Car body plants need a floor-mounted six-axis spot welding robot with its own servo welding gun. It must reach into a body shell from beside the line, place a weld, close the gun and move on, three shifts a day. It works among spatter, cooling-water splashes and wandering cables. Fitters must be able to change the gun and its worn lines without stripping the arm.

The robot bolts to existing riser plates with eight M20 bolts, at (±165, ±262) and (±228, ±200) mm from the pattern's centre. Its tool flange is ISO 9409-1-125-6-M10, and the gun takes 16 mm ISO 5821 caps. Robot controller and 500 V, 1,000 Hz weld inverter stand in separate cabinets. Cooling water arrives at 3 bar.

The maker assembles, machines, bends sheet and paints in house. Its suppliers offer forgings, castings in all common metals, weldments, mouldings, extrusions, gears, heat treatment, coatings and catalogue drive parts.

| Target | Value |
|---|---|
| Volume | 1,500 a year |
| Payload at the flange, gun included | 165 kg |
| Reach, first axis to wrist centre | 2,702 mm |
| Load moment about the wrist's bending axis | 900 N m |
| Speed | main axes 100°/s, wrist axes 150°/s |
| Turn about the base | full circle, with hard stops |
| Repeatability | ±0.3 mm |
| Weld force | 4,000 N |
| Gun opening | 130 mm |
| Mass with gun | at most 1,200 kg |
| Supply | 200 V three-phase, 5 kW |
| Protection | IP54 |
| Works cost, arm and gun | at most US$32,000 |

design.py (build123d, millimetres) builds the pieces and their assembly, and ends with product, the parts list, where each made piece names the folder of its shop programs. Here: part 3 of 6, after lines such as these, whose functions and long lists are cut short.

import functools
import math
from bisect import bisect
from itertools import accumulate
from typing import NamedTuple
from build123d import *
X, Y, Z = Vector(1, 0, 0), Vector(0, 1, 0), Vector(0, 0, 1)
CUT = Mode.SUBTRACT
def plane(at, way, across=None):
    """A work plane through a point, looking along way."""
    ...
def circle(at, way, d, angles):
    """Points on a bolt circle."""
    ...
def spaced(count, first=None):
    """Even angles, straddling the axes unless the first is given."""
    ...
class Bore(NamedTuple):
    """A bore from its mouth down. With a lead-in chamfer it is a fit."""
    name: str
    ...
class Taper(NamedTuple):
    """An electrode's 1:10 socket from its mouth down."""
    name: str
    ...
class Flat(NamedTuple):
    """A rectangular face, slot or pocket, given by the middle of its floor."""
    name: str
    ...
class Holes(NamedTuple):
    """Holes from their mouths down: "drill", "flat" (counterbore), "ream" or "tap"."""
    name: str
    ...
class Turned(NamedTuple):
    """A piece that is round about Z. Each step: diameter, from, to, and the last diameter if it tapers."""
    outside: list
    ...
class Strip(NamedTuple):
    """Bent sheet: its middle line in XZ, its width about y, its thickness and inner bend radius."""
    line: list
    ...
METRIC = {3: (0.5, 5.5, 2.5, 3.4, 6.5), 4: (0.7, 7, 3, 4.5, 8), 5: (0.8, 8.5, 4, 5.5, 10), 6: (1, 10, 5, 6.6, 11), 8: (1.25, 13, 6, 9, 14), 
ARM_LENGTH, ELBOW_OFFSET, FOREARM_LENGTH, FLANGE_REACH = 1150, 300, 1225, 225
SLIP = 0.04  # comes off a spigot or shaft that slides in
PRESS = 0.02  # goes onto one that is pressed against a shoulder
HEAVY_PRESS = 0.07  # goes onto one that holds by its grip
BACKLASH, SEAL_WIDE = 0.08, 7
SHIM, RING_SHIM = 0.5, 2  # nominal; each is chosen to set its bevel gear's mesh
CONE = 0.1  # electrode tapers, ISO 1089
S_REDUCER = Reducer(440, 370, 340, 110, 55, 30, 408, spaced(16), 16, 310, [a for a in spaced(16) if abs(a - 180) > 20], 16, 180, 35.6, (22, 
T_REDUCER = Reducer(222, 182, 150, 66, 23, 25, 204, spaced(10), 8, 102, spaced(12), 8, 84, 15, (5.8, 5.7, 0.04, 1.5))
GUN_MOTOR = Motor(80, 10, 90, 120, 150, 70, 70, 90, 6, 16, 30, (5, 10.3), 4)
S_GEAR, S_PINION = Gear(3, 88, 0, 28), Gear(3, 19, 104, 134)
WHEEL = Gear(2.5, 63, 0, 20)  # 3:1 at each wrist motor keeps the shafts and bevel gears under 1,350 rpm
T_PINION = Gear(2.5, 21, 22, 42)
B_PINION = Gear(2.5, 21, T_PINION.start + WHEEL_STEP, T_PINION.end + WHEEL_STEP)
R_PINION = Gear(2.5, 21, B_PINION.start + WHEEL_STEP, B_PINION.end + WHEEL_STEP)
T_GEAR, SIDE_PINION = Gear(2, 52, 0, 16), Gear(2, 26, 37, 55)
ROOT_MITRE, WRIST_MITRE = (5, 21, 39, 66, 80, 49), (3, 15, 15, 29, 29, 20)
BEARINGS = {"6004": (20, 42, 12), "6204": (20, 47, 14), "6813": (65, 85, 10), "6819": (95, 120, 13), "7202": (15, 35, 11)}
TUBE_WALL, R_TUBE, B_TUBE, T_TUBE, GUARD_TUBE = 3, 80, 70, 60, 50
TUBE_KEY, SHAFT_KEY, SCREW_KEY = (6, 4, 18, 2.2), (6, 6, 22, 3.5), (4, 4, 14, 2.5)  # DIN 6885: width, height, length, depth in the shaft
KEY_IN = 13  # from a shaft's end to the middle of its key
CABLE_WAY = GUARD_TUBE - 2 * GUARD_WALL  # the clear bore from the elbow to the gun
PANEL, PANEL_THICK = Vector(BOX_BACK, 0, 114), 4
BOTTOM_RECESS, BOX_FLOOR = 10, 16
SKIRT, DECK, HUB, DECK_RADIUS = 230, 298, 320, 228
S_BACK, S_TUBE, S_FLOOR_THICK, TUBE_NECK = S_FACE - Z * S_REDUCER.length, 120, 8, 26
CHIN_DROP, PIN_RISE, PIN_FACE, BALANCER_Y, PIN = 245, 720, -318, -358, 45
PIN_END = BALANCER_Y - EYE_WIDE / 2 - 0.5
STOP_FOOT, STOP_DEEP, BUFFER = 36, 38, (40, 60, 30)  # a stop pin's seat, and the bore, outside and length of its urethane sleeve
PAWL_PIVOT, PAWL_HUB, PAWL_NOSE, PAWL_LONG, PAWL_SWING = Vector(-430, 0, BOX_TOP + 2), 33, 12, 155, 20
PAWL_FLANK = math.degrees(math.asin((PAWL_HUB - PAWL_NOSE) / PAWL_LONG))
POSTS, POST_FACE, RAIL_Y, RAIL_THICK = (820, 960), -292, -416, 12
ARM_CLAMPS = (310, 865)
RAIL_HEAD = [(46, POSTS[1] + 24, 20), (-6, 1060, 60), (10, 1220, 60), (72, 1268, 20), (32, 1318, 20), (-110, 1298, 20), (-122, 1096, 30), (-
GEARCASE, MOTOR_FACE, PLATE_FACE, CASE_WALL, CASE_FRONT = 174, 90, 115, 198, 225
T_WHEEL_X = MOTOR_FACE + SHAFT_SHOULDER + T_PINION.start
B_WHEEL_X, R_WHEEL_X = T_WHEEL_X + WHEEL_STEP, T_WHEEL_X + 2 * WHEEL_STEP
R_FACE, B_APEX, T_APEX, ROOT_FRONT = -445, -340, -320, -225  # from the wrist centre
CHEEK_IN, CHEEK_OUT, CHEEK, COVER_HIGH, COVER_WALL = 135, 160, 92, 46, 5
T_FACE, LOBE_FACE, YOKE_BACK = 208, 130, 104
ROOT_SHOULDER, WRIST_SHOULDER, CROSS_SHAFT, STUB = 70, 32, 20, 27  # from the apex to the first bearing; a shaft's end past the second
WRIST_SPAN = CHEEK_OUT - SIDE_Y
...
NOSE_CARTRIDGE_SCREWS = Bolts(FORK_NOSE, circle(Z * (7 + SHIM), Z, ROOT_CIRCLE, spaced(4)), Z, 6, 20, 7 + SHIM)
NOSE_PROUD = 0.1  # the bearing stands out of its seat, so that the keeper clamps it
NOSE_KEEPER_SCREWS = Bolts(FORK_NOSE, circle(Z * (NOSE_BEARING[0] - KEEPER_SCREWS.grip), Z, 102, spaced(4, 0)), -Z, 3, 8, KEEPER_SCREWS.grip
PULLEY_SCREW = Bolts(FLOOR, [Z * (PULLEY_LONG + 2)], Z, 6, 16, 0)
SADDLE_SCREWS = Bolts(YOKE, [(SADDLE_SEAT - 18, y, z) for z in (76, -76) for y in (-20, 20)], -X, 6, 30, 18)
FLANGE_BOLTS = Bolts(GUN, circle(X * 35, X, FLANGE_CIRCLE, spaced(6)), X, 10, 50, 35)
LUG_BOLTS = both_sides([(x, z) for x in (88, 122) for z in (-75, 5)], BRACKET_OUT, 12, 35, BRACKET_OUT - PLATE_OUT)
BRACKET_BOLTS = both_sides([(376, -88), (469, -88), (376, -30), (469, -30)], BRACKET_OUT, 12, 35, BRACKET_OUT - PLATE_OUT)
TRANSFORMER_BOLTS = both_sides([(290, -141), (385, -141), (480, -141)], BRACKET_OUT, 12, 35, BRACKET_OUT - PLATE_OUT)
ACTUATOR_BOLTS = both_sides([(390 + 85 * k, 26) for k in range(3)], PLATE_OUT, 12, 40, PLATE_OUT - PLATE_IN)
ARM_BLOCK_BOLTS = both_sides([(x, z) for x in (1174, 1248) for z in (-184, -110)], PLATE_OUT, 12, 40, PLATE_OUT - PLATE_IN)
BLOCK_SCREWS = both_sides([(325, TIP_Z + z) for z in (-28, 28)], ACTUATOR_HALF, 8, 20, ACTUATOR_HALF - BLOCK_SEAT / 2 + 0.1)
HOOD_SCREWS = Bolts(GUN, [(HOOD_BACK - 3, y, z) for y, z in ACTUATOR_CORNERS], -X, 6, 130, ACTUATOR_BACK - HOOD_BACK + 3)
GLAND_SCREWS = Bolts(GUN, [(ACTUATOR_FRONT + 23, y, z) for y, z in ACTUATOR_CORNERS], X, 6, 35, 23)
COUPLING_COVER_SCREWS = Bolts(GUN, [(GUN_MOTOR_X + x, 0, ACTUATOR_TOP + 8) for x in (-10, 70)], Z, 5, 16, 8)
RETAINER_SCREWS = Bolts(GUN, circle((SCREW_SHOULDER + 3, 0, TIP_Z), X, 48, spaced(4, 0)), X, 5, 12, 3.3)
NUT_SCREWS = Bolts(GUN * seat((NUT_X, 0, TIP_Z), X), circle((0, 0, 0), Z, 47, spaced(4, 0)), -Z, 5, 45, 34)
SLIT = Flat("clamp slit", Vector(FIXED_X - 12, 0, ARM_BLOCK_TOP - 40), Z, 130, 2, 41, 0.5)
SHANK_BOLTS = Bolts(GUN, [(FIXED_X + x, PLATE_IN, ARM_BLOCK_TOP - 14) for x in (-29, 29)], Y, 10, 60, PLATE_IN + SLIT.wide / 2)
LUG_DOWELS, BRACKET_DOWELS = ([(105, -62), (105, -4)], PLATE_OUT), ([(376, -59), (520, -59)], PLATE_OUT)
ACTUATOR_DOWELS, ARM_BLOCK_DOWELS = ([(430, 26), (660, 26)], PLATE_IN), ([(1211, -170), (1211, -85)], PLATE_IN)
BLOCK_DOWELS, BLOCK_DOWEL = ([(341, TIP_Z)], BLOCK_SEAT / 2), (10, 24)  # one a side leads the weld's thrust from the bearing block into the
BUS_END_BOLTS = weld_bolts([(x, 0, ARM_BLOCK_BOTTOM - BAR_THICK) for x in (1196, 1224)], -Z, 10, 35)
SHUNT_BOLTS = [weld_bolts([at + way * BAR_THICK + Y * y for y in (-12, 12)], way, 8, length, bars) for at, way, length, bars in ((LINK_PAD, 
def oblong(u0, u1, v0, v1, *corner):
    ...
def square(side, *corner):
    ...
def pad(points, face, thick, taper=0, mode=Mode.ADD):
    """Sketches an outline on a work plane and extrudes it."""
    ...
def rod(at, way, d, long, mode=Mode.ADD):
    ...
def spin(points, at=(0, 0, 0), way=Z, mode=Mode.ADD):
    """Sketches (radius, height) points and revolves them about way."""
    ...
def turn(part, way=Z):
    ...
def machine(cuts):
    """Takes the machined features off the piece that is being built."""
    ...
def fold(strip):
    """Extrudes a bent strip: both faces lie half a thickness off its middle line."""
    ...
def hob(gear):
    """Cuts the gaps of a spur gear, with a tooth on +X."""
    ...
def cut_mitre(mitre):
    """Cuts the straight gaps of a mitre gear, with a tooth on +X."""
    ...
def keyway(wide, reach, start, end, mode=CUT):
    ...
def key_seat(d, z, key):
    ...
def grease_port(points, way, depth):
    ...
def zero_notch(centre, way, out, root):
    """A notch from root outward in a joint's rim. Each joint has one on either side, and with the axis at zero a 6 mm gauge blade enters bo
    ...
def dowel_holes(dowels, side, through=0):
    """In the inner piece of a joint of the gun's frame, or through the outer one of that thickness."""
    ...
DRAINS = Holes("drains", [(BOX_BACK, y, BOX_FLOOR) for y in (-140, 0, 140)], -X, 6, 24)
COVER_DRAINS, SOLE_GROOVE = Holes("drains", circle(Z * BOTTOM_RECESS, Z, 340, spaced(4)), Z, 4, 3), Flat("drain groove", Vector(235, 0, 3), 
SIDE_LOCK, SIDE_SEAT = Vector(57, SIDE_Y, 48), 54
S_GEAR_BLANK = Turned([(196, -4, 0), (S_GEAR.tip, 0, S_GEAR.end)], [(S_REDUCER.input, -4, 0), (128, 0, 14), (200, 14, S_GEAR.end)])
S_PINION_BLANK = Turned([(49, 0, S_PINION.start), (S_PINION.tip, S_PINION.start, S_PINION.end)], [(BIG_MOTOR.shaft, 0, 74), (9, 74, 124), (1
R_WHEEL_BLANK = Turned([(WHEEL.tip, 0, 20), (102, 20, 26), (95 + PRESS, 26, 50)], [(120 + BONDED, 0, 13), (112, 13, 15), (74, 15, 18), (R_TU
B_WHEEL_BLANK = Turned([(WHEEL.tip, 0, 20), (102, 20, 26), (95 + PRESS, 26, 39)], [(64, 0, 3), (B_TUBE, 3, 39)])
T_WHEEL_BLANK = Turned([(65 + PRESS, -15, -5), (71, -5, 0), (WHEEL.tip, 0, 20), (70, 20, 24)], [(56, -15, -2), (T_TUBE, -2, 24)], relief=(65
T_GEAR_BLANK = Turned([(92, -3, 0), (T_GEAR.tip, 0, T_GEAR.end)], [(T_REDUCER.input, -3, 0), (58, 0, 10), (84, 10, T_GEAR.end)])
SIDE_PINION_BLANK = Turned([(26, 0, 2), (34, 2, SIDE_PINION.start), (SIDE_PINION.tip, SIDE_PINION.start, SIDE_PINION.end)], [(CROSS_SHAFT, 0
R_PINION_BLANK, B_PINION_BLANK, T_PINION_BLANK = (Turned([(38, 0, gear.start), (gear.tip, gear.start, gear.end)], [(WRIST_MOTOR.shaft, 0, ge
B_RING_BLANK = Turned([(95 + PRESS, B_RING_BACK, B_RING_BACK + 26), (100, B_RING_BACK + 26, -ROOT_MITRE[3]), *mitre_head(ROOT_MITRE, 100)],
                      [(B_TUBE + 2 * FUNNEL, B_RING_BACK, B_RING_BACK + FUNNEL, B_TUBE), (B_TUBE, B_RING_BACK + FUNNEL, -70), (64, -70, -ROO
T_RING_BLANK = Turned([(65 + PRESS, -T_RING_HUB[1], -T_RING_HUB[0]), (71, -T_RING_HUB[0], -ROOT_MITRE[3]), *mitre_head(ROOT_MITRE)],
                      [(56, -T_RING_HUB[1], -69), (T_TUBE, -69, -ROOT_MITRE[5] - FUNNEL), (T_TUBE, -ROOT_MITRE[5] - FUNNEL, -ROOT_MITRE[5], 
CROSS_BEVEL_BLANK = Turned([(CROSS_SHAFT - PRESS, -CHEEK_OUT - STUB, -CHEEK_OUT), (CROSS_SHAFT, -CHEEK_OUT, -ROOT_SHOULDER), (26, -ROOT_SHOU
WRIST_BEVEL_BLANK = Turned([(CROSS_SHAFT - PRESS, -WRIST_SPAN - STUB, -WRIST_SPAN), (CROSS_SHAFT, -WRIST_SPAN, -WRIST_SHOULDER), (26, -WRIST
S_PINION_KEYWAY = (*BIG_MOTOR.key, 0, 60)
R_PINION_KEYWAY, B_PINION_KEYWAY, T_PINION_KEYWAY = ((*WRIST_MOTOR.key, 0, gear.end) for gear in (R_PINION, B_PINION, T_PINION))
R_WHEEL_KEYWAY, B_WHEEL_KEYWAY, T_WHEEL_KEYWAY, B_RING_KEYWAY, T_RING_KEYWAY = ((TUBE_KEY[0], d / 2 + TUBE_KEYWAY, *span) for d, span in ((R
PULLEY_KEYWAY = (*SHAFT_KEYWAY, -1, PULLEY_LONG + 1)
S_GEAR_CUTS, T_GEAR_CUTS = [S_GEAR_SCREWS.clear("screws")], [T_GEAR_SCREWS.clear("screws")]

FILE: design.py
CROSS_BEVEL_CUTS, WRIST_BEVEL_CUTS = ([key_seat(CROSS_SHAFT, KEY_IN - end, SHAFT_KEY), Holes("end screw", [-Z * end], -Z, 6, 15, "tap")] for end in (CHEEK_OUT + STUB, WRIST_SPAN + STUB))


def spur_gear(blank, gear, key=None, cuts=()):
    with BuildPart() as wheel:
        turn(blank)
        hob(gear)
        if key:
            keyway(*key)
        machine(cuts)
    return wheel.part


def mitre_gear(blank, mitre, key=None, cuts=()):
    with BuildPart() as wheel:
        turn(blank)
        cut_mitre(mitre)
        if key:
            keyway(*key)
        machine(cuts)
    return wheel.part


def turned(part, cuts=(), way=Z):
    with BuildPart() as piece:
        turn(part, way)
        machine(cuts)
    return piece.part


def make_s_gear():
    return spur_gear(S_GEAR_BLANK, S_GEAR, cuts=S_GEAR_CUTS)


def make_s_pinion():
    return spur_gear(S_PINION_BLANK, S_PINION, S_PINION_KEYWAY)


def make_r_wheel():
    return spur_gear(R_WHEEL_BLANK, WHEEL, R_WHEEL_KEYWAY)


def make_b_wheel():
    return spur_gear(B_WHEEL_BLANK, WHEEL, B_WHEEL_KEYWAY)


def make_t_wheel():
    return spur_gear(T_WHEEL_BLANK, WHEEL, T_WHEEL_KEYWAY)


def make_r_pinion():
    return spur_gear(R_PINION_BLANK, R_PINION, R_PINION_KEYWAY)


def make_b_pinion():
    return spur_gear(B_PINION_BLANK, B_PINION, B_PINION_KEYWAY)


def make_t_pinion():
    return spur_gear(T_PINION_BLANK, T_PINION, T_PINION_KEYWAY)


def make_t_gear():
    return spur_gear(T_GEAR_BLANK, T_GEAR, cuts=T_GEAR_CUTS)


def make_side_pinion():
    return spur_gear(SIDE_PINION_BLANK, SIDE_PINION, PULLEY_KEYWAY)


def make_b_ring_bevel():
    return mitre_gear(B_RING_BLANK, ROOT_MITRE, B_RING_KEYWAY)


def make_t_ring_bevel():
    return mitre_gear(T_RING_BLANK, ROOT_MITRE, T_RING_KEYWAY)


def make_cross_bevel():
    return mitre_gear(CROSS_BEVEL_BLANK, ROOT_MITRE, cuts=CROSS_BEVEL_CUTS)


def make_wrist_bevel():
    return mitre_gear(WRIST_BEVEL_BLANK, WRIST_MITRE, cuts=WRIST_BEVEL_CUTS)


# The three concentric shafts float between the floors of their hubs: diameter, from, to
# As the wrist goes on, their keys enter one after another: R, then B, then T.
END_FLOAT, TUBE_SLIP, R_HUB_FLOOR = 0.5, 0.06, -40
R_SHAFT = (R_TUBE, R_WHEEL_X + 18 + END_FLOAT, FOREARM_LENGTH + R_FACE + R_HUB_FLOOR - END_FLOAT)
B_SHAFT = (B_TUBE, B_WHEEL_X + 3 + END_FLOAT, FOREARM_LENGTH + B_APEX - 70 - END_FLOAT)
T_SHAFT = (T_TUBE, T_WHEEL_X - 2 + END_FLOAT, FOREARM_LENGTH + T_APEX + 69 - END_FLOAT)
GUARD = (GUARD_TUBE, MOTOR_FACE - 160, FOREARM_LENGTH + ROOT_FRONT - 2)
GUARD_LEAD = [(GUARD_TUBE / 2, GUARD[2] - 1.5), (GUARD_TUBE / 2 - 0.45, GUARD[2])]  # leads the tube's front end through its lip seals


def shaft_cuts(shaft):
    return [key_seat(shaft[0], z, TUBE_KEY) for z in (shaft[1] + KEY_IN, shaft[2] - KEY_IN)]


def shaft_side(shaft):
    """The ground outside, with a lead-in taper at each end."""
    d, start, end = shaft
    return [(d / 2 - 0.45, start), ((d - TUBE_SLIP) / 2, start + 2), ((d - TUBE_SLIP) / 2, end - 2), (d / 2 - 0.45, end)]


def drive_shaft(shaft):
    d, start, end = shaft
    with BuildPart() as tube:
        spin([*shaft_side(shaft), (d / 2 - TUBE_WALL, end), (d / 2 - TUBE_WALL, start)])
        machine(shaft_cuts(shaft))
    return tube.part


def make_r_shaft():
    return drive_shaft(R_SHAFT)


def make_b_shaft():
    return drive_shaft(B_SHAFT)


def make_t_shaft():
    return drive_shaft(T_SHAFT)


def make_guard_tube():
    d, start, end = GUARD
    with BuildPart() as tube:
        spin([(d / 2, start), *GUARD_LEAD, (CABLE_WAY / 2, end), (CABLE_WAY / 2, start)])
    return tube.part


def bearing_pair(start, end):
    _, d, wide = BEARINGS["6004"]
    return [(d - PRESS, start, start + wide), (d - 6, start + wide, end - wide), (d - PRESS, end - wide, end)]


ROOT_CARTRIDGE = Turned([(60, ROOT_SHOULDER, 126), (ROOT_SPIGOT - SLIP, 126, 146), (ROOT_FLANGE, 146, 153), (56, 153, CHEEK_OUT)], bearing_pair(ROOT_SHOULDER, CHEEK_OUT))
ROOT_CARTRIDGE_CUTS = [Holes("screws", circle(Z * 153, Z, ROOT_CIRCLE, spaced(4)), Z, METRIC[6][3], 8)]
# The T ring's bearing lies between a shoulder, which takes the mesh's thrust, and a keeper. The shim under the flange sets the mesh.
NOSE_SHOULDER, MOUTH_FLANGE = 79, 104
NOSE_CARTRIDGE = Turned([(ROOT_SPIGOT - SLIP, NOSE_BEARING[0] + NOSE_PROUD, SHIM), (ROOT_FLANGE, SHIM, NOSE_CARTRIDGE_SCREWS.grip)],
                        [(BEARINGS["6813"][1], NOSE_BEARING[0] + NOSE_PROUD, NOSE_BEARING[1]), (NOSE_SHOULDER, NOSE_BEARING[1], 0), (MOUTH_FLANGE + 1, 0, NOSE_CARTRIDGE_SCREWS.grip)])
NOSE_CARTRIDGE_CUTS = [NOSE_CARTRIDGE_SCREWS.clear("screws"), NOSE_SCREWS.tapped("mouth screws"), NOSE_KEEPER_SCREWS.tapped("keeper screws")]
TRUNNION = Turned([(65 - PRESS, WRIST_SHOULDER, 52), (70 - SLIP, 52, 73), (114, 73, 80), (56, 80, WRIST_SPAN)], bearing_pair(WRIST_SHOULDER, WRIST_SPAN))
TRUNNION_CUTS = [Holes("screws", circle(Z * 80, Z, TRUNNION_CIRCLE, spaced(6)), Z, METRIC[6][3], 8)]
SIDE_CARTRIDGE = Turned([(SIDE_SEAT - SLIP, WRIST_SHOULDER, WRIST_SPAN)], bearing_pair(WRIST_SHOULDER, WRIST_SPAN))
# The lock screw's cone sits in a 90 degree countersink against the bevel's thrust. The sink lies a little past the screw, which draws the cartridge onto its shoulder
LOCK_SCREW, LOCK_CONE, LOCK_SINK, LOCK_DRAW = (8, 20, 4), 3, 7, 0.3  # ISO 4027
LOCK_SPOT = Holes("lock spot", [Vector(0, (SIDE_SEAT - SLIP) / 2, SIDE_LOCK.X + LOCK_DRAW)], Y, 3, 5)
LOCK_APEX = (SIDE_SEAT - SLIP - LOCK_SINK) / 2 + LOCK_DRAW  # of the screw's cone, from the cartridge's axis

LONG_SPACER, SHORT_SPACER = (Turned([(26, 0, steps[1][2] - steps[1][1])], [(20.5, 0, steps[1][2] - steps[1][1])], 0.3) for steps in (ROOT_CARTRIDGE.inside, TRUNNION.inside))
PULLEY = Turned([(26.5, 0, 1), (40, 1, 3), (87, 3, 6), (PULLEY_D, 6, PULLEY_LONG)], [(CROSS_SHAFT, 0, PULLEY_LONG)], 0.3)
GROOVE_DEEP, GROOVE_ROOT, GROOVE_FLANK, GROOVE_TIP, GROOVE_FROM = 3.6, 2.6, 7, 0.9, 6  # ISO 13050 H8M: depth, root radius, flank angle, tip radius
TUBE_FOOT = S_BACK.Z - S_FLOOR_THICK - 2 - HUB
CABLE_TUBE = Turned([(S_TUBE - 0.2, TUBE_FOOT, -28), (123.9, -28, 0), (160, 0, 6), (S_TUBE, 6, TUBE_NECK)], [(110, TUBE_FOOT, TUBE_NECK)], 1.5)
TUBE_RING = 1  # the middle of the groove for a 120 x 3 O-ring, ISO 3601
GREASE_FLOOR = Turned([(218, -S_FLOOR_THICK, 0), (S_REDUCER.input - SLIP, 0, 6)], [(S_TUBE, -S_FLOOR_THICK, 6)], relief=(S_TUBE + 4.4, TUBE_RING - 2, TUBE_RING + 2))
GREASE_FLOOR_CUTS = [S_FLOOR_SCREWS.clear("screws")]
# A flare at each end of the guard tube hides its sawn rim and limits the lines' bend
FLARE_RADIUS, FLARE_D, FLARE_LONG = 60, 78, 38
FLARE = [(CABLE_WAY + 27, -FLARE_LONG, 2 - FLARE_LONG, CABLE_WAY + 24), (CABLE_WAY + 24, 2 - FLARE_LONG, 0, CABLE_WAY), (CABLE_WAY, 0, 1)]
MOUTH_SPIGOT, MOUTH_SEAL = 12, (GUARD_TUBE, 62, 5)  # a lip seal in the mouth runs on the guard tube, and shuts the bevel room and the shafts off from outside
MOUTH_SEAL_SEAT = MOUTH_SPIGOT - MOUTH_SEAL[2]
CABLE_MOUTH = Turned([(FLARE_D, -FLARE_LONG, -NOSE_SCREWS.grip), (MOUTH_FLANGE, -NOSE_SCREWS.grip, 0), (NOSE_SHOULDER - SLIP, 0, MOUTH_SPIGOT)],
                     [*FLARE, (GUARD_TUBE + 0.4, 1, MOUTH_SEAL_SEAT), (MOUTH_SEAL[1], MOUTH_SEAL_SEAT, MOUTH_SPIGOT)], bell=FLARE_RADIUS)
GUARD_BELL = Turned([(FLARE_D, -FLARE_LONG, 20)], [*FLARE, (GUARD_TUBE + 0.15, 1, 20)], bell=FLARE_RADIUS)
GUARD_COLLAR = Turned([(78, 0, COLLAR_LONG)], [(GUARD_TUBE + 0.15, 0, COLLAR_LONG)])
# Retaining compound would part the guard tube from earth. A cup-point screw in its collar and one in its bell bite into it
GUARD_SCREW = (5, 12, 2.5)  # ISO 4029
GUARD_COLLAR_CUTS = [Holes("screws", circle(Z * COLLAR_LONG, Z, COLLAR_CIRCLE, spaced(3, -30)), Z, METRIC[5][3], COLLAR_LONG + 1), Holes("earth screw", [(0, -39, COLLAR_LONG / 2)], -Y, GUARD_SCREW[0], 14, "tap")]
GUARD_BELL_CUTS = [Holes("earth screw", [(FLARE_D / 2, 0, 11)], X, GUARD_SCREW[0], 14, "tap")]
SLEEVE_END = FLANGE_REACH - 8 - YOKE_BACK
WRIST_SLEEVE = Turned([(SLEEVE_D + 4, -4, 0), (SLEEVE_D + HEAVY_PRESS, 0, 16), (SLEEVE_D - SLIP, 16, SLEEVE_END)], [(SLEEVE_D - 4, -4, SLEEVE_END)])
WRIST_LINER = Turned([(SLEEVE_D + 4, -8, -4), (SLEEVE_D - 4 + HEAVY_PRESS, -4, SLEEVE_END)], [(CABLE_WAY, -8, SLEEVE_END)], bell=4)  # the cables slide and turn on it, and touch no metal
BALANCER_PIN = Turned([(PIN + HEAVY_PRESS, -55, 0), (58, 0, 4.5), (PIN - SLIP, 4.5, PIN_FACE - PIN_END)], edge=1)
BALANCER_PIN_CUTS = [PIN_SCREWS[0].tapped("cap screws")]
STOP_PIN = Turned([(STOP_FOOT + HEAVY_PRESS, -STOP_DEEP, 0), (BUFFER[0] - 2 * SLIP, 0, BUFFER[2] + 0.3), (50, BUFFER[2] + 0.3, BUFFER[2] + 6)], edge=0.8)
PAWL_APEX = PAWL_HUB / math.sin(math.radians(PAWL_FLANK))
PAWL_STOCK = ([(PAWL_APEX, 0, PAWL_NOSE), *[(-PAWL_HUB, s * (PAWL_APEX + PAWL_HUB) * math.tan(math.radians(PAWL_FLANK)), PAWL_HUB - 3) for s in (1, -1)]], Plane.XY, BUFFER[2])
PAWL_CUTS = [Bore("pivot", Z * BUFFER[2], Z, BUFFER[0], BUFFER[2] + 1)]
RAIL_POST = Turned([(22, 0, POST_FACE - RAIL_Y)], [(12, 0, POST_FACE - RAIL_Y)], 0)
TOOL_FLANGE = Turned([(FLANGE_D, T_FACE - 4, FLANGE_REACH)], [(T_REDUCER.carrier, T_FACE - 4, T_FACE), (70, T_FACE, T_FACE + SEAL_WIDE), (60, T_FACE + SEAL_WIDE, FLANGE_REACH - 8), (FLANGE_BORE, FLANGE_REACH - 8, FLANGE_REACH)])
FLANGE_DOWEL = Y * FLANGE_CIRCLE / 2
TOOL_FLANGE_CUTS = [
    T_CARRIER_BOLTS.sunk("carrier bolt heads", FLANGE_REACH - T_FACE - T_CARRIER_BOLTS.grip),
    T_CARRIER_BOLTS.clear_from_behind("carrier bolts"),
    Holes("tool bolts", circle(X * FLANGE_REACH, X, FLANGE_CIRCLE, spaced(6)), X, 10, 20, "tap"),
    Holes("tool pin", [FLANGE_DOWEL + X * FLANGE_REACH], X, FLANGE_PIN, 10, "ream"),
    zero_notch(X * FLANGE_REACH, X, -Y, 73),
]
CABLE_MOUTH_CUTS = [NOSE_SCREWS.clear("screws")._replace(points=NOSE_SCREWS.down(2 * NOSE_SCREWS.grip), way=-Z)]


def make_root_cartridge():
    return turned(ROOT_CARTRIDGE, ROOT_CARTRIDGE_CUTS)


def make_nose_cartridge():
    return turned(NOSE_CARTRIDGE, NOSE_CARTRIDGE_CUTS)


def make_trunnion():
    return turned(TRUNNION, TRUNNION_CUTS)


def make_side_cartridge():
    with BuildPart() as cartridge:
        turn(SIDE_CARTRIDGE)
        machine([LOCK_SPOT])
        spin([(0, 0), (LOCK_SINK / 2, 0), (0, -LOCK_SINK / 2)], LOCK_SPOT.points[0], LOCK_SPOT.way, CUT)
    return cartridge.part


def make_long_spacer():
    return turned(LONG_SPACER)


def make_short_spacer():
    return turned(SHORT_SPACER)


def groove_side():
    """One side of a belt groove on +X: the root's centre, both ends of the flank, the tip radius's centre, and where that meets the rim."""
    root, along = X * (PULLEY_D / 2 - GROOVE_DEEP + GROOVE_ROOT), X.rotate(Axis.Z, GROOVE_FLANK)
    aside = Z.cross(along)
    start = root + aside * (GROOVE_ROOT + GROOVE_TIP)
    tip = start + along * (math.sqrt((PULLEY_D / 2 - GROOVE_TIP) ** 2 - start.dot(aside) ** 2) - start.dot(along))
    return root, root + aside * GROOVE_ROOT, tip - aside * GROOVE_TIP, tip, tip.normalized() * PULLEY_D / 2


def make_pulley():
    root, low, high, _, rim = groove_side()
    with BuildPart() as pulley:
        turn(PULLEY)
        with BuildSketch(mode=Mode.PRIVATE) as groove:
            with BuildLine():
                RadiusArc(root - X * GROOVE_ROOT, low, GROOVE_ROOT)
                Line(low, high)
                RadiusArc(high, rim, -GROOVE_TIP)
                Polyline(rim, rim + X, (rim.X + 1, 0))
                mirror(about=Plane.XZ)
            make_face()
        with BuildSketch(Plane.XY.offset(GROOVE_FROM)) as grooves:
            with PolarLocations(0, PULLEY_TEETH):
                add(groove.sketch)
        extrude(grooves.sketch, PULLEY_LONG, dir=Z, mode=CUT)
        keyway(*PULLEY_KEYWAY)
    return pulley.part


def make_cable_tube():
    return turned(CABLE_TUBE, CABLE_TUBE_CUTS)


CABLE_TUBE_CUTS = [Holes("screws", TUBE_SCREWS.down(HUB), Z, METRIC[6][3], 7)]


def make_grease_floor():
    return turned(GREASE_FLOOR, GREASE_FLOOR_CUTS)


def make_guard_bell():
    return turned(GUARD_BELL, GUARD_BELL_CUTS)


def make_cable_mouth():
    return turned(CABLE_MOUTH, CABLE_MOUTH_CUTS)


def make_guard_collar():
    return turned(GUARD_COLLAR, GUARD_COLLAR_CUTS)


def make_wrist_sleeve():
    return turned(WRIST_SLEEVE)


def make_wrist_liner():
    return turned(WRIST_LINER)


def make_stop_pin():
    return turned(STOP_PIN)


def make_stop_pawl():
    return milled(*PAWL_STOCK, PAWL_CUTS)


def make_balancer_pin():
    return turned(BALANCER_PIN, BALANCER_PIN_CUTS)


def make_rail_post():
    return turned(RAIL_POST)


def make_tool_flange():
    return turned(TOOL_FLANGE, TOOL_FLANGE_CUTS, X)


# ---------------------------------------------------------------- sheet and plate
# Covers, lids and the joints between housings are bedded in liquid gasket, which is not drawn


def disc(at, way, d, thick, cuts):
    with BuildPart() as piece:
        rod(at, way, d, thick)
        machine(cuts)
    return piece.part


def bent(strip, cuts):
    with BuildPart() as piece:
        fold(strip)
        machine(cuts)
    return piece.part


def make_bottom_cover():
    return disc(Z * BOTTOM_RECESS, -Z, 402, 2, [BOTTOM_SCREWS.clear("screws"), COVER_DRAINS])


def make_lid():
    return disc((0, 0, 0), Z, 122, 2, [Holes("screws", circle(Z * 2, Z, LID_CIRCLE, spaced(4)), Z, METRIC[6][3], 3)])


def make_elbow_cap():
    return disc(CAP_SEAT, -Y, 245, 2, [CAP_SCREWS.clear("screws")])


def make_pin_cap():
    return disc(Z * (PIN_FACE - PIN_END), Z, 76, 4, [PIN_SCREWS[0].clear("screws")])


def make_pulley_flange():
    return disc(Z * PULLEY_LONG, Z, 87, 2, [Holes("screw", PULLEY_SCREW.points, Z, METRIC[6][3], 3)])


def make_bearing_retainer():
    return disc((SCREW_SHOULDER, 0, TIP_Z), X, 61, 3, [RETAINER_SCREWS.clear("screws"), Holes("spindle", [(SCREW_SHOULDER + 3, 0, TIP_Z)], X, 29, 4)])


def make_bearing_keeper():
    return disc(X * CASE_WALL, -X, 144, KEEPER_SCREWS.grip, [KEEPER_SCREWS.clear("screws"), Holes("hub", [X * CASE_WALL], X, 113, 3)])


def make_nose_keeper():
    return disc(Z * NOSE_BEARING[0], -Z, 112, KEEPER_SCREWS.grip, [NOSE_KEEPER_SCREWS.clear("screws"), Holes("hub", [Z * NOSE_BEARING[0]], Z, NOSE_SHOULDER, 3)])


def make_grommet_plate():
    """Slipped over the lines as they are drawn in, and screwed home on the grommet."""
    way = Holes("lines", [X * (DRUM_END + GROMMET_PLATE)], X, GROMMET_WAY, GROMMET_PLATE + 1)
    return milled(oblong(-24, 24, -44, 44, 12), plane(X * DRUM_END, X), GROMMET_PLATE, [way, GROMMET_SCREWS.clear("screws")])


def shim(bore, d, holes):
    return disc((0, 0, 0), Z, d, SHIM, [Holes("spigot", [Z * SHIM], Z, bore, 1), holes._replace(points=[(p.X, p.Y, SHIM) for p in holes.points])])


def make_cartridge_shim():
    return shim(ROOT_SPIGOT + 1, ROOT_FLANGE, *ROOT_CARTRIDGE_CUTS)


def make_trunnion_shim():
    return shim(71, 114, *TRUNNION_CUTS)


def make_coupling_plate():
    back, low, high = DRESS_CLAMP.position.X - 17, DRESS.Z - DRESS_HALF, DRESS.Z + DRESS_HALF
    edge = [(FLANK_PAD.X + 20, -2, 6), (FLANK_PAD.X + 20, 70, 6), (50, 70, 20), (DRESS.X - 4, high, 20), (back, high, 6), (back, low, 6), (20, low, 20), (120, -2, 20)]
    holes = [DRESS_PLATE_SCREWS.clear("screws"), DRESS_SCREWS.clear("socket screws"), DRESS_CLAMP_SCREWS.clear("clamp screws"), Holes("earth stud", [ELBOW_EARTH], Y, METRIC[6][3], SHELF_THICK + 1)]
    return milled(edge, plane(Y * ELBOW_EARTH.Y, -Y), SHELF_THICK, holes)


CONNECTOR_PLATE_CUTS = [SOCKET_SCREWS.tapped("socket screws"), BATTERY_LID_SCREWS.tapped("lid screws"), Holes("hose glands", HOSE_GLANDS, -X, GLAND_THREAD[0], GLAND_THREAD[2], "tap", GLAND_THREAD[1])]
BATTERY_LID_CUTS = [STRAP_SCREWS.tapped("strap screws"), Holes("standoffs", [p - X * (STANDOFF - PANEL_THICK) for p in BOARD_POINTS], X, 4.2, PANEL_THICK + 1)]


def make_connector_plate():
    with BuildPart() as plate:
        pad(oblong(-222, 222, -106, 106, 8), plane(PANEL, -X), PANEL_THICK)
        for place, span in SHELLS:
            pad(shell_outline(span, -9, 1.5), Plane(place).offset(-PANEL_THICK), PANEL_THICK, mode=CUT)
        pad(lid_outline(0), plane(BATTERY_LID, X), PANEL_THICK, mode=CUT)
        for at, d in ((WELD_SOCKET, 48), *((p, METRIC[6][3]) for p in EARTHS), *((p, DRAINS.d) for p in DRAINS.points)):
            rod(at, -X, d, PANEL_THICK, CUT)
        machine([PANEL_SCREWS.clear("screws"), *CONNECTOR_PLATE_CUTS])
    return plate.part


def shell_outline(span, longer, wider):
    """An outline of a heavy-duty socket, so far beyond its screws."""
    return oblong(-span / 2 - longer, span / 2 + longer, -SHELL_WIDE / 2 - wider, SHELL_WIDE / 2 + wider, 3)


def lid_outline(lap):
    wide, high = (half + lap for half in LID_WINDOW)
    return oblong(-wide, wide, -high, high, 6)


def make_battery_lid():
    return milled(lid_outline(LID_LAP), plane(BATTERY_LID, -X), PANEL_THICK, [BATTERY_LID_SCREWS.clear("screws"), *BATTERY_LID_CUTS])


def make_encoder_board():
    with BuildPart() as board:
        with BuildSketch():
            Rectangle(*BOARD_SIZE[:2])
            with GridLocations(*BOARD_HOLES, 2, 2):
                Circle(1.6, mode=CUT)
        extrude(amount=BOARD_SIZE[2])
    return board.part


BATTERY_STRAP = Strip([(BATTERY.X + x, BATTERY.Z + s * z) for s in (-1, 1) for x, z in ((0.5, 35), (0.5, BATTERY_SIZE[2] / 2 + 0.6), (BATTERY_SIZE[0] + 0.5, BATTERY_SIZE[2] / 2 + 0.6))[::-s]], BATTERY.Y, 30, 1, 1)
BATTERY_STRAP_CUTS = [STRAP_SCREWS.clear("screws")]
CABLE_POST = Strip([(x, DECK + SHELF_THICK / 2) for x in (-42, -100)] + [(x, POST_TOP.Z - SHELF_THICK / 2) for x in (-150, POST_TOP.X - 26)], POST_TOP.Y, 132, SHELF_THICK, 10)
CABLE_POST_CUTS = [POST_SCREWS.clear("foot screws"), CLAMP_SCREWS[0].tapped("clamp screws", 11)]
GUN_BRACKET = Strip([(x, TRANSFORMER[3] - GUN_BRACKET_THICK / 2) for x in (400, 350)] + [(x, GUN_CLAMP.position.Z + GUN_BRACKET_THICK / 2) for x in (350, 283)], 0, 70, GUN_BRACKET_THICK, 6)
GUN_BRACKET_CUTS = [GUN_BRACKET_SCREWS.clear("foot screws"), GUN_CLAMP_SCREWS.clear("clamp screws")]
SHELF_CUTS = [CLAMP_SCREWS[1].tapped("clamp screws", 11)]
RAIL_CUTS = [screws.tapped("clamp screws", RAIL_THICK + 3) for screws in CLAMP_SCREWS[2:4]]


def make_battery_strap():
    return bent(BATTERY_STRAP, BATTERY_STRAP_CUTS)


def make_cable_post():
    return bent(CABLE_POST, CABLE_POST_CUTS)


def make_gun_bracket():
    return bent(GUN_BRACKET, GUN_BRACKET_CUTS)


def make_cable_shelf():
    with BuildPart() as shelf:
        pad([(-36, -152, 10), (58, -152, 10), (58, -250, 60), (116, -345, 20), (52, -482, 20), (-36, -442, 20)], Plane.XY.offset(HUB), SHELF_THICK)
        machine([SHELF_SCREWS.clear("screws"), *SHELF_CUTS])
    return shelf.part


def make_cable_rail():
    edge = [p for z in ARM_CLAMPS for p in ((46, z - 50, 10), (68, z - 28, 6), (68, z + 28, 6), (46, z + 50, 10))][1:]
    with BuildPart() as rail:
        pad(edge + RAIL_HEAD + [(-x, z, r) for x, z, r in edge[::-1]], plane(Y * RAIL_Y, -Y), RAIL_THICK)
        machine([RAIL_BOLTS.clear("post bolts"), *RAIL_CUTS])
    return rail.part


# ---------------------------------------------------------------- welding gun

SIDE_PLATE = [(350, 56, 10), (690, 56, 20), (921, -68, 120), (1290, -64, 8), (1290, -196, 20), (1240, -230, 30), (886, -230, 120), (751, -152, 100), (706, -121, 30), (350, -121, 10)]
SIDE_PLATE_CUTS = [BRACKET_BOLTS[0].tapped("bracket bolts", 24), ACTUATOR_BOLTS[0].clear("actuator bolts"), ARM_BLOCK_BOLTS[0].clear("arm bolts"), Holes("hose ties", [(890 + 55 * k, -PLATE_OUT, -100) for k in range(5)], -Y, METRIC[12][3], 21),
                   dowel_holes(BRACKET_DOWELS, -1)._replace(depth=21), *[dowel_holes(dowels, -1, PLATE_OUT - PLATE_IN) for dowels in (ACTUATOR_DOWELS, ARM_BLOCK_DOWELS)], Holes("earth stud", [PLATE_EARTH - Y * (PLATE_IN + PLATE_OUT)], Y, 6, 12, "tap")]
# A slot and an open corner let the key reach the flange bolts behind each cheek, so that the gun comes off whole with its adapter
KEY_WAY, KEY_WAY_END = [FLANGE_CIRCLE / 4 + s * 12.25 for s in (-1, 1)], 136
BRACKET_CHEEK = [(DRUM_END, -106, 4), (DRUM_END, -KEY_WAY[1], 4), (KEY_WAY_END, -KEY_WAY[1], 12), (KEY_WAY_END, -KEY_WAY[0], 12), (DRUM_END, -KEY_WAY[0], 4), (DRUM_END, KEY_WAY[0], 4), (KEY_WAY_END, KEY_WAY[0], 12), (KEY_WAY_END, 48, 4),
                 (170, 48, 100), (385, 6, 100), (552, -8, 20), (545, -122, 25), (500, -163, 20), (270, -163, 80), (160, -120, 100)]
BRACKET_CHEEK_CUTS = [dowel_holes(dowels, -1, BRACKET_OUT - PLATE_OUT) for dowels in (LUG_DOWELS, BRACKET_DOWELS)] + [Holes("earth stud", [CHEEK_EARTH - Y * (PLATE_OUT + BRACKET_OUT)], Y, 6, 18, "tap")]
GUN_INSULATOR = Turned([(FLANGE_BORE - SLIP, -5, 0), (FLANGE_D, 0, INSULATOR), (FLANGE_BORE - SLIP, INSULATOR, INSULATOR + 5)], [(56, -5, INSULATOR + 5)])
# Bushes insulate the flange's bolts and dowel from the gun. Thick steel washers spread each bolt's load to 60 MPa on its collar
BUSH_HOLE, BUSH_COLLAR, FLANGE_WASHER, DOWEL_BUSH = METRIC[12][3], 3, (10.5, 28, 5), (FLANGE_PIN, 14, 22)
COLLAR_FLOOR = FLANGE_BOLTS.grip - FLANGE_WASHER[2] - BUSH_COLLAR
GUN_INSULATOR_CUTS = [Holes("bolts", FLANGE_BOLTS.down(FLANGE_BOLTS.grip - INSULATOR), X, BUSH_HOLE, INSULATOR + 1), Holes("pin", [FLANGE_DOWEL + X * INSULATOR], X, DOWEL_BUSH[1] + 0.5, INSULATOR + 1)]
GROMMET_SEAT = DRUM_END - GROMMET[2] + GROMMET_SQUEEZE
GUN_ADAPTER = Turned([(148, INSULATOR, INSULATOR + 12), (216, INSULATOR + 12, LUG_END)],
                     [(FLANGE_BORE, INSULATOR, INSULATOR + 6), (CABLE_WAY, INSULATOR + 6, GROMMET_SEAT - 4, GROMMET_WAY + 2), (GROMMET_WAY + 2, GROMMET_SEAT - 4, GROMMET_SEAT), (GROMMET[1], GROMMET_SEAT, LUG_END)], 1)
GUN_ADAPTER_CUTS = [
    *[Flat("lug side", Vector(DRUM_END, s * (PLATE_OUT + 30), 0), X, 60, 220, LUG_END - DRUM_END) for s in (1, -1)],
    Flat("cable slot", X * DRUM_END, X, 50, 240, LUG_END - DRUM_END),
    Flat("actuator room", Vector(DRUM_END, 0, 82), X, 140, 64, LUG_END - DRUM_END),
    Holes("bolt heads", FLANGE_BOLTS.down(FLANGE_BOLTS.grip - LUG_END), X, FLANGE_WASHER[1] + 2, LUG_END - COLLAR_FLOOR, "flat"),
    Holes("flange bolts", FLANGE_BOLTS.down(FLANGE_BOLTS.grip - INSULATOR), -X, BUSH_HOLE, 28),
    Holes("flange pin", [FLANGE_DOWEL + X * INSULATOR], -X, DOWEL_BUSH[1], 15, "ream"),
    *[dowel_holes(LUG_DOWELS, s) for s in (1, -1)],
    *[bolts.tapped("cheek bolts", 34) for bolts in LUG_BOLTS],
    GROMMET_SCREWS.tapped("grommet screws"),
]
ACTUATOR_SECTION = [(s * y, z, r) for s in (1, -1) for y, z, r in ((PLATE_IN, 4, 3), (PLATE_IN, 60, 2), (ACTUATOR_HALF, 60, 6), (ACTUATOR_HALF, ACTUATOR_TOP, 6))[::s]]
ACTUATOR_ROOMS = [oblong(-ACTUATOR_ROOM / 2, ACTUATOR_ROOM / 2, TIP_Z - ACTUATOR_ROOM / 2, TIP_Z + ACTUATOR_ROOM / 2, 11), oblong(-38, 38, 68, 97, 10)]
HOOD_SECTION = [(s * y, z, r) for s in (1, -1) for y, z, r in ((42, ACTUATOR_TOP - 10, 12), (42, 112, 4), (36, 106, 2), (36, 98, 2), (46, 90, 2), (46, 76, 1), (ACTUATOR_HALF, 76, 1), (ACTUATOR_HALF, ACTUATOR_TOP, 6))[::s]]
HOOD_PORT = 7
COUPLING_SCREWS = [(44, SCREW_END - PRESS), (20, GUN_MOTOR.shaft - PRESS)]  # distance from the motor's face, and the shaft that each bears on
COUPLING_WAYS = Holes("ways to the coupling screws", [(GUN_MOTOR_X + x, 0, ACTUATOR_TOP) for x, _ in COUPLING_SCREWS], Z, 8, 12)
SCREW_PORT = Vector(NUT_X - 30, ACTUATOR_HALF, TIP_Z)  # for greasing the screw and the guide rods
ACTUATOR_CUTS = [HOOD_SCREWS.tapped("hood screws"), GLAND_SCREWS.tapped("gland screws"), *[bolts.tapped("plate bolts") for bolts in ACTUATOR_BOLTS], *[screws.clear("block screws") for screws in BLOCK_SCREWS],
                 *[dowel_holes(ACTUATOR_DOWELS, s) for s in (1, -1)], *[dowel_holes(BLOCK_DOWELS, s, ACTUATOR_HALF - BLOCK_SEAT / 2) for s in (1, -1)],
                 grease_port([SCREW_PORT], Y, 14), COUPLING_WAYS, COUPLING_COVER_SCREWS.tapped("cover screws", 12)]
ACTUATOR_SEAT = Flat("bearing block seat", Vector(BLOCK_END, 0, TIP_Z), -X, BLOCK_SEAT, BLOCK_SEAT, BLOCK_END - ACTUATOR_BACK, 12)

BEARING_BLOCK_CUTS = [
    Bore("motor pilot", Vector(GUN_MOTOR_X, 0, TIP_Z), -X, GUN_MOTOR.pilot, 7),
    Bore("coupling room", Vector(GUN_MOTOR_X + 7, 0, TIP_Z), -X, 44, 50, 0),
    GUN_MOTOR_BOLTS.tapped("motor bolts"),
    COUPLING_WAYS._replace(points=[(x, y, TIP_Z + BLOCK_SEAT / 2) for x, y, _ in COUPLING_WAYS.points], depth=22),
    Bore("bearing seat", Vector(BLOCK_END, 0, TIP_Z), X, BEARINGS["7202"][1], BLOCK_END - SCREW_SHOULDER + 22),
    Bore("spindle way", Vector(SCREW_SHOULDER - 22, 0, TIP_Z), X, 29, 7, 0),
    Holes("guide rods", [(BLOCK_END, y, TIP_Z + z) for y, z in GUIDES], X, GUIDE_ROD, GUIDE_DEEP, "ream"),
    RETAINER_SCREWS.tapped("retainer screws"),
    *[screws.tapped("fixing screws") for screws in BLOCK_SCREWS],
    *[dowel_holes(BLOCK_DOWELS, s)._replace(depth=BLOCK_SEAT / 2 - ACTUATOR_HALF + BLOCK_DOWEL[1] + 1) for s in (1, -1)],
]
GLAND_THICK, ROD = GLAND_SCREWS.grip, 40
GLAND_OUTLINE = oblong(-ACTUATOR_HALF, ACTUATOR_HALF, 64 - TIP_Z, ACTUATOR_HALF, 6)
# Pressed in, the bush closes by 0.02, which leaves 0.06 round the chromed rod.
GUIDE_BUSH = Turned([(50.03, -38, -7), (58, -7, 2)], [(ROD + 0.06, -38, -4), (48, -4, 2)])
GLAND_CUTS = [
    Bore("flange recess", Vector(ACTUATOR_FRONT + GLAND_THICK, 0, TIP_Z), X, 59, 7, 0),
    Bore("bush seat", Vector(ACTUATOR_FRONT + GLAND_THICK - 7, 0, TIP_Z), X, 50, GLAND_THICK - 6),
    GLAND_SCREWS.clear("screws"),
    Holes("guide rods", [(ACTUATOR_FRONT, y, TIP_Z + z) for y, z in GUIDES], -X, GUIDE_ROD, 12, "ream"),
]
SLIDE_FRONT, SLIDE_THICK = NUT_SCREWS.grip, 24
SLIDE_CUTS = [
    Bore("nut way", Z * SLIDE_FRONT, Z, 36.2, SLIDE_THICK + 1, 0),
    Holes("screws", NUT_SCREWS.down(SLIDE_FRONT), Z, METRIC[5][3], SLIDE_THICK + 1),
    Holes("guide rods", [(*at, SLIDE_FRONT) for at in GUIDES], Z, GUIDE_ROD + 0.03, SLIDE_THICK + 1, "ream"),
]
ROD_SHOULDER = HOLDER_X - 4 - NUT_X
PUSH_ROD = Turned([(58, SLIDE_FRONT, SLIDE_FRONT + 28), (ROD - SLIP, SLIDE_FRONT + 28, ROD_SHOULDER), (24 + HEAVY_PRESS, ROD_SHOULDER, ROD_SHOULDER + 22)], [(36, SLIDE_FRONT, SLIDE_FRONT + 22), (22, SLIDE_FRONT + 22, 199 + TIP_WEAR)])
CROSS_PIN, CROSS_PIN_IN = 6, 9  # through holder, insulator and rod
PUSH_ROD_CUTS = [NUT_SCREWS.tapped("nut screws"), Holes("cross pin", [(13, 0, HOLDER_X + CROSS_PIN_IN - NUT_X)], X, METRIC[CROSS_PIN][3], 27)]
ROD_INSULATOR_CUTS = [Holes("cross pin", [(17, 0, CROSS_PIN_IN)], X, METRIC[CROSS_PIN][3], 35)]
ROD_INSULATOR = Turned([(56, -4, 0), (32 + HEAVY_PRESS, 0, 22)], [(24, -4, 18)])
MOVING_HOLDER = [(HOLDER_X, TIP_Z - 28, 3), *[(HOLDER_LUG.X + s * SHUNT_PAD / 2, z, r) for s in (-1, 1) for z, r in ((HOLDER_LUG.Z, 1), (TIP_Z - 28, 11))[::s]], (HOLDER_END, TIP_Z - 28, 3), (HOLDER_END, TIP_Z + 28, 3),
                 (896, TIP_Z + 28, 11), (896, TIP_Z + 48, 4), (836, TIP_Z + 48, 4), (836, TIP_Z + 28, 11), (HOLDER_X, TIP_Z + 28, 3)]
HOLDER_HALF = 25
ARM_BLOCK = [(1156, ARM_BLOCK_BOTTOM, 4), (1286, ARM_BLOCK_BOTTOM, 4), (1286, ARM_BLOCK_TOP, 8), (1186, ARM_BLOCK_TOP, 8), (1156, -90, 40)]
MOVING_SOCKET, FIXED_SOCKET = Vector(HOLDER_END, 0, TIP_Z), Vector(FIXED_X, 0, ARM_BLOCK_TOP)
RETURN_PORT, FEED_PORT, TUBE_SEAT = 11, 36, 31  # below a socket's floor
WATER_TUBE, TUBE_SHORT = (4.5, 6 + HEAVY_PRESS), CAP_FLOOR + 0.5  # its mitred end stops short of the cap, which keeps it in its seat


def water_head(socket, half):
    """An electrode's socket: water comes in by the lower port, goes up the inner tube and returns round it."""
    way, floor = socket.way, socket.at - socket.way * socket.depth
    ports = [floor - way * depth + Y * half for depth in (RETURN_PORT, FEED_PORT)]
    return [
        socket,
        Holes("return chamber", [floor], way, ELECTRODE_BORE, 20, "flat"),
        Holes("tube seat", [floor - way * 20], way, 6, TUBE_SEAT - 20, "flat"),
        Holes("feed way", [floor - way * TUBE_SEAT], way, 5, FEED_PORT - TUBE_SEAT),
        Holes("waterways", ports, Y, 6, half + 3),
        Holes("hose ports", ports, Y, 10, 9, "tap", 1),
    ]


# The moving shank sits in a taper. The fixed one is turned into line on an O-ring and then clamped in the slit block.
MOVING_HEAD = water_head(Taper("electrode socket", MOVING_SOCKET, X, MOVING.socket, MOVING.deep), HOLDER_HALF)
FIXED_HEAD = water_head(Bore("electrode socket", FIXED_SOCKET, Z, FIXED.socket, FIXED.deep), PLATE_IN)
SHANK_SEAL = Holes("O-ring seat", [FIXED_SOCKET - Z * FIXED.deep], Z, 19, 2, "flat")
MOVING_HOLDER_CUTS = [
    *MOVING_HEAD,
    SHUNT_BOLTS[1].tapped("shunt bolts"),
    Bore("insulator seat", Vector(HOLDER_X, 0, TIP_Z), -X, 32, 22, 0.5),
    Holes("cross pin", [(HOLDER_X + CROSS_PIN_IN, HOLDER_HALF, TIP_Z)], Y, CROSS_PIN, 2 * HOLDER_HALF + 1, "ream"),
]
ARM_BLOCK_CUTS = [*FIXED_HEAD, SHANK_SEAL, *[bolts.tapped("plate bolts") for bolts in ARM_BLOCK_BOLTS], BUS_END_BOLTS.tapped("bus bar bolts"),
                  SHANK_BOLTS.clear("clamp bolts")._replace(depth=PLATE_IN), SHANK_BOLTS.tapped("clamp bolts"), *[dowel_holes(ARM_BLOCK_DOWELS, s) for s in (1, -1)]]
DRAW = 2  # left under each taper, so that it seats on its cone
ADAPTER_SEAT = Taper("adapter socket", Vector(FIXED_TIP + NOSE, 0, TIP_Z), -X, 15.75, 20 + DRAW)  # ISO 1089, for 16 mm adapters
CAP_TAPER = (12.5, 9, 22, 11.2)  # for ISO 5821 caps of 16 mm: 12 across at the cap's mouth, 5 clear of the shoulder
CAP_ADAPTER = Turned([(13.75, -20, 2.5, 16), (16, 2.5, 9), CAP_TAPER], [(8, -20, 22)], 0.3)
MOVING_FOOT = (MOVING.socket + PRESS - CONE * (MOVING.deep - DRAW), HOLDER_END - MOVING.deep + DRAW, HOLDER_END + (MOVING.d - MOVING.socket - PRESS) / CONE, MOVING.d)
FIXED_FOOT = (FIXED.socket - TUBE_SLIP, ARM_BLOCK_TOP - FIXED.deep, ARM_BLOCK_TOP + 12)
MOVING_NOSE = MOVING_TIP - NOSE
MOVING_SHANK = Turned([MOVING_FOOT, (MOVING.d, MOVING_FOOT[2], MOVING_NOSE)],
                      [(ELECTRODE_BORE, MOVING_FOOT[1], MOVING_NOSE - ADAPTER_SEAT.depth), (ADAPTER_SEAT.d - CONE * ADAPTER_SEAT.depth, MOVING_NOSE - ADAPTER_SEAT.depth, MOVING_NOSE, ADAPTER_SEAT.d)], 0.3)
MOVING_SHANK_CUTS = [Flat("spanner flat", way * 9.5 + Z * (HOLDER_END + 25), way, 44, 22, 2) for way in (X, -X)]  # to twist it out


def make_side_plate():
    with BuildPart() as plate:
        pad(SIDE_PLATE, plane(-Y * PLATE_IN, -Y), PLATE_OUT - PLATE_IN)
        machine(SIDE_PLATE_CUTS)
    return plate.part


def make_bracket_cheek():
    with BuildPart() as cheek:
        pad(BRACKET_CHEEK, plane(-Y * PLATE_OUT, -Y), BRACKET_OUT - PLATE_OUT)
        machine([bolts[0].clear("bolts") for bolts in (LUG_BOLTS, BRACKET_BOLTS, TRANSFORMER_BOLTS)] + BRACKET_CHEEK_CUTS)
    return cheek.part


def make_gun_insulator():
    return turned(GUN_INSULATOR, GUN_INSULATOR_CUTS, X)


def make_gun_adapter():
    return turned(GUN_ADAPTER, GUN_ADAPTER_CUTS, X)


def make_actuator_housing():
    with BuildPart() as housing:
        pad(ACTUATOR_SECTION, plane(X * ACTUATOR_BACK, X), ACTUATOR_FRONT - ACTUATOR_BACK)
        for room in ACTUATOR_ROOMS:
            pad(room, plane(X * ACTUATOR_BACK, X), ACTUATOR_FRONT - ACTUATOR_BACK, mode=CUT)
        machine([ACTUATOR_SEAT, *ACTUATOR_CUTS])
    return housing.part


def make_motor_hood():
    with BuildPart() as hood:
        pad(HOOD_SECTION, plane(X * HOOD_BACK, X), ACTUATOR_BACK - HOOD_BACK)
        machine([HOOD_SCREWS.clear("screw ports")._replace(d=HOOD_PORT)])
    return hood.part


def make_hood_end():
    with BuildPart() as end:
        pad(oblong(-ACTUATOR_HALF, ACTUATOR_HALF, 76, ACTUATOR_TOP, 6), plane(X * (HOOD_BACK - 3), X), 3)
        machine([HOOD_SCREWS.clear("screws")])
    return end.part


def make_coupling_cover():
    return milled(oblong(-22, 82, -28, 28, 6), plane((GUN_MOTOR_X, 0, ACTUATOR_TOP), Z), COUPLING_COVER_SCREWS.grip, [COUPLING_COVER_SCREWS.clear("screws")])


def milled(points, face, thick, cuts):
    with BuildPart() as block:
        pad(points, face, thick)
        machine(cuts)
    return block.part


BEARING_BLOCK_STOCK = (square(BLOCK_SEAT - 0.2, 12), plane((GUN_MOTOR_X, 0, TIP_Z), X), BLOCK_END - GUN_MOTOR_X)
GLAND_STOCK = (GLAND_OUTLINE, plane((ACTUATOR_FRONT, 0, TIP_Z), X), GLAND_THICK)
SLIDE_STOCK = (square(ACTUATOR_ROOM - 3, 11), Plane.XY.offset(SLIDE_FRONT - SLIDE_THICK), SLIDE_THICK)  # it runs on the guide rods, clear of the housing
MOVING_HOLDER_STOCK = (MOVING_HOLDER, plane(Y * HOLDER_HALF, -Y), 2 * HOLDER_HALF)
ARM_BLOCK_STOCK = (ARM_BLOCK, plane(Y * PLATE_IN, -Y), 2 * PLATE_IN)
SADDLE = [(92, 24, 2), (39, 24, SADDLE_RADIUS), (39, 96, SADDLE_RADIUS), (59, 116, 8), (88, 116, 8), (SADDLE_SEAT, 96, 2), (SADDLE_SEAT, 66, 2)]
SADDLE_STOCK = (SADDLE, plane(Y * SADDLE_WIDE / 2, -Y), SADDLE_WIDE)
SADDLE_PAIR = SADDLE_SCREWS._replace(points=SADDLE_SCREWS.points[:2])
SADDLE_CUTS = [SADDLE_PAIR.sunk("screw heads", 52), SADDLE_PAIR.clear_from_behind("screws")]


def make_cable_saddle():
    return milled(*SADDLE_STOCK, SADDLE_CUTS)


def make_bearing_block():
    return milled(*BEARING_BLOCK_STOCK, BEARING_BLOCK_CUTS)


def make_gland():
    return milled(*GLAND_STOCK, GLAND_CUTS)


def make_slide():
    return milled(*SLIDE_STOCK, SLIDE_CUTS)


def make_moving_holder():
    return milled(*MOVING_HOLDER_STOCK, MOVING_HOLDER_CUTS)


def make_arm_block():
    return milled(*ARM_BLOCK_STOCK, [*ARM_BLOCK_CUTS, SLIT])


def make_push_rod():
    return turned(PUSH_ROD, PUSH_ROD_CUTS)


def make_rod_insulator():
    return turned(ROD_INSULATOR, ROD_INSULATOR_CUTS)


def make_moving_shank():
    return turned(MOVING_SHANK, MOVING_SHANK_CUTS)


def bent_tube(d, bore, low, tip):
    with BuildPart() as tube:
        with BuildLine(Plane.XZ):
            FilletPolyline((FIXED_X, low), (FIXED_X, TIP_Z), (tip, TIP_Z), radius=FIXED_BEND)
        with BuildSketch(plane((FIXED_X, 0, low), Z)):
            Circle(d / 2)
            Circle(bore / 2, mode=CUT)
        sweep()
    return tube.part


def make_fixed_shank():
    with BuildPart() as shank:
        add(bent_tube(FIXED.d, ELECTRODE_BORE, FIXED_FOOT[1], FIXED_TIP + NOSE))
        spin(oblong(FIXED_FOOT[0] / 2, *FIXED_FOOT), X * FIXED_X, mode=CUT)
        machine([ADAPTER_SEAT])
    return shank.part


# ---------------------------------------------------------------- bought parts

RUNNING = 0.1  # between the parts of a bought unit
LIP, JACKET = 1.6, 0.3  # a lip is so much smaller than its shaft, and the rubber jacket so much larger than its seat


@functools.cache
def cap_screw(size, length):
    _, head, key = METRIC[size][:3]
    with BuildPart() as screw:
        spin([(0, -length), (size / 2 - 0.6, -length), (size / 2, 0.6 - length), (size / 2, 0), (head / 2, 0), (head / 2, 0.9 * size), (0.44 * head, size), (0, size)])
        with BuildSketch(Plane.XY.offset(size)):
            RegularPolygon(key / 2, 6, major_radius=False)
        extrude(amount=-0.55 * size, mode=CUT)
    return screw.part


def set_screw(size, length, key, cone=0):
    with BuildPart() as screw:
        turn(Turned([(size - 2 * cone, -length, cone - length, size), (size, cone - length, 0)] if cone else [(size, -length, 0)]))
        with BuildSketch():
            RegularPolygon(key / 2, 6, major_radius=False)
        extrude(amount=-size / 2, mode=CUT)
    return screw.part


@functools.cache
def ring(bore, d, wide):
    return turned(Turned([(d, 0, wide)], [(bore, 0, wide)] if bore else (), 0))


def ball_track(name, play):
    bore, d, wide = BEARINGS[name]
    land, start, end = bore + 0.32 * (d - bore) + play, 0.3 * wide + play / 4, 0.7 * wide - play / 4
    return [(land, 0, start), (land - 0.1 * (d - bore), start, end), (land, end, wide)]


def inner_ring(name):
    bore, _, wide = BEARINGS[name]
    return turned(Turned(ball_track(name, 0), [(bore, 0, wide)], 0.3))
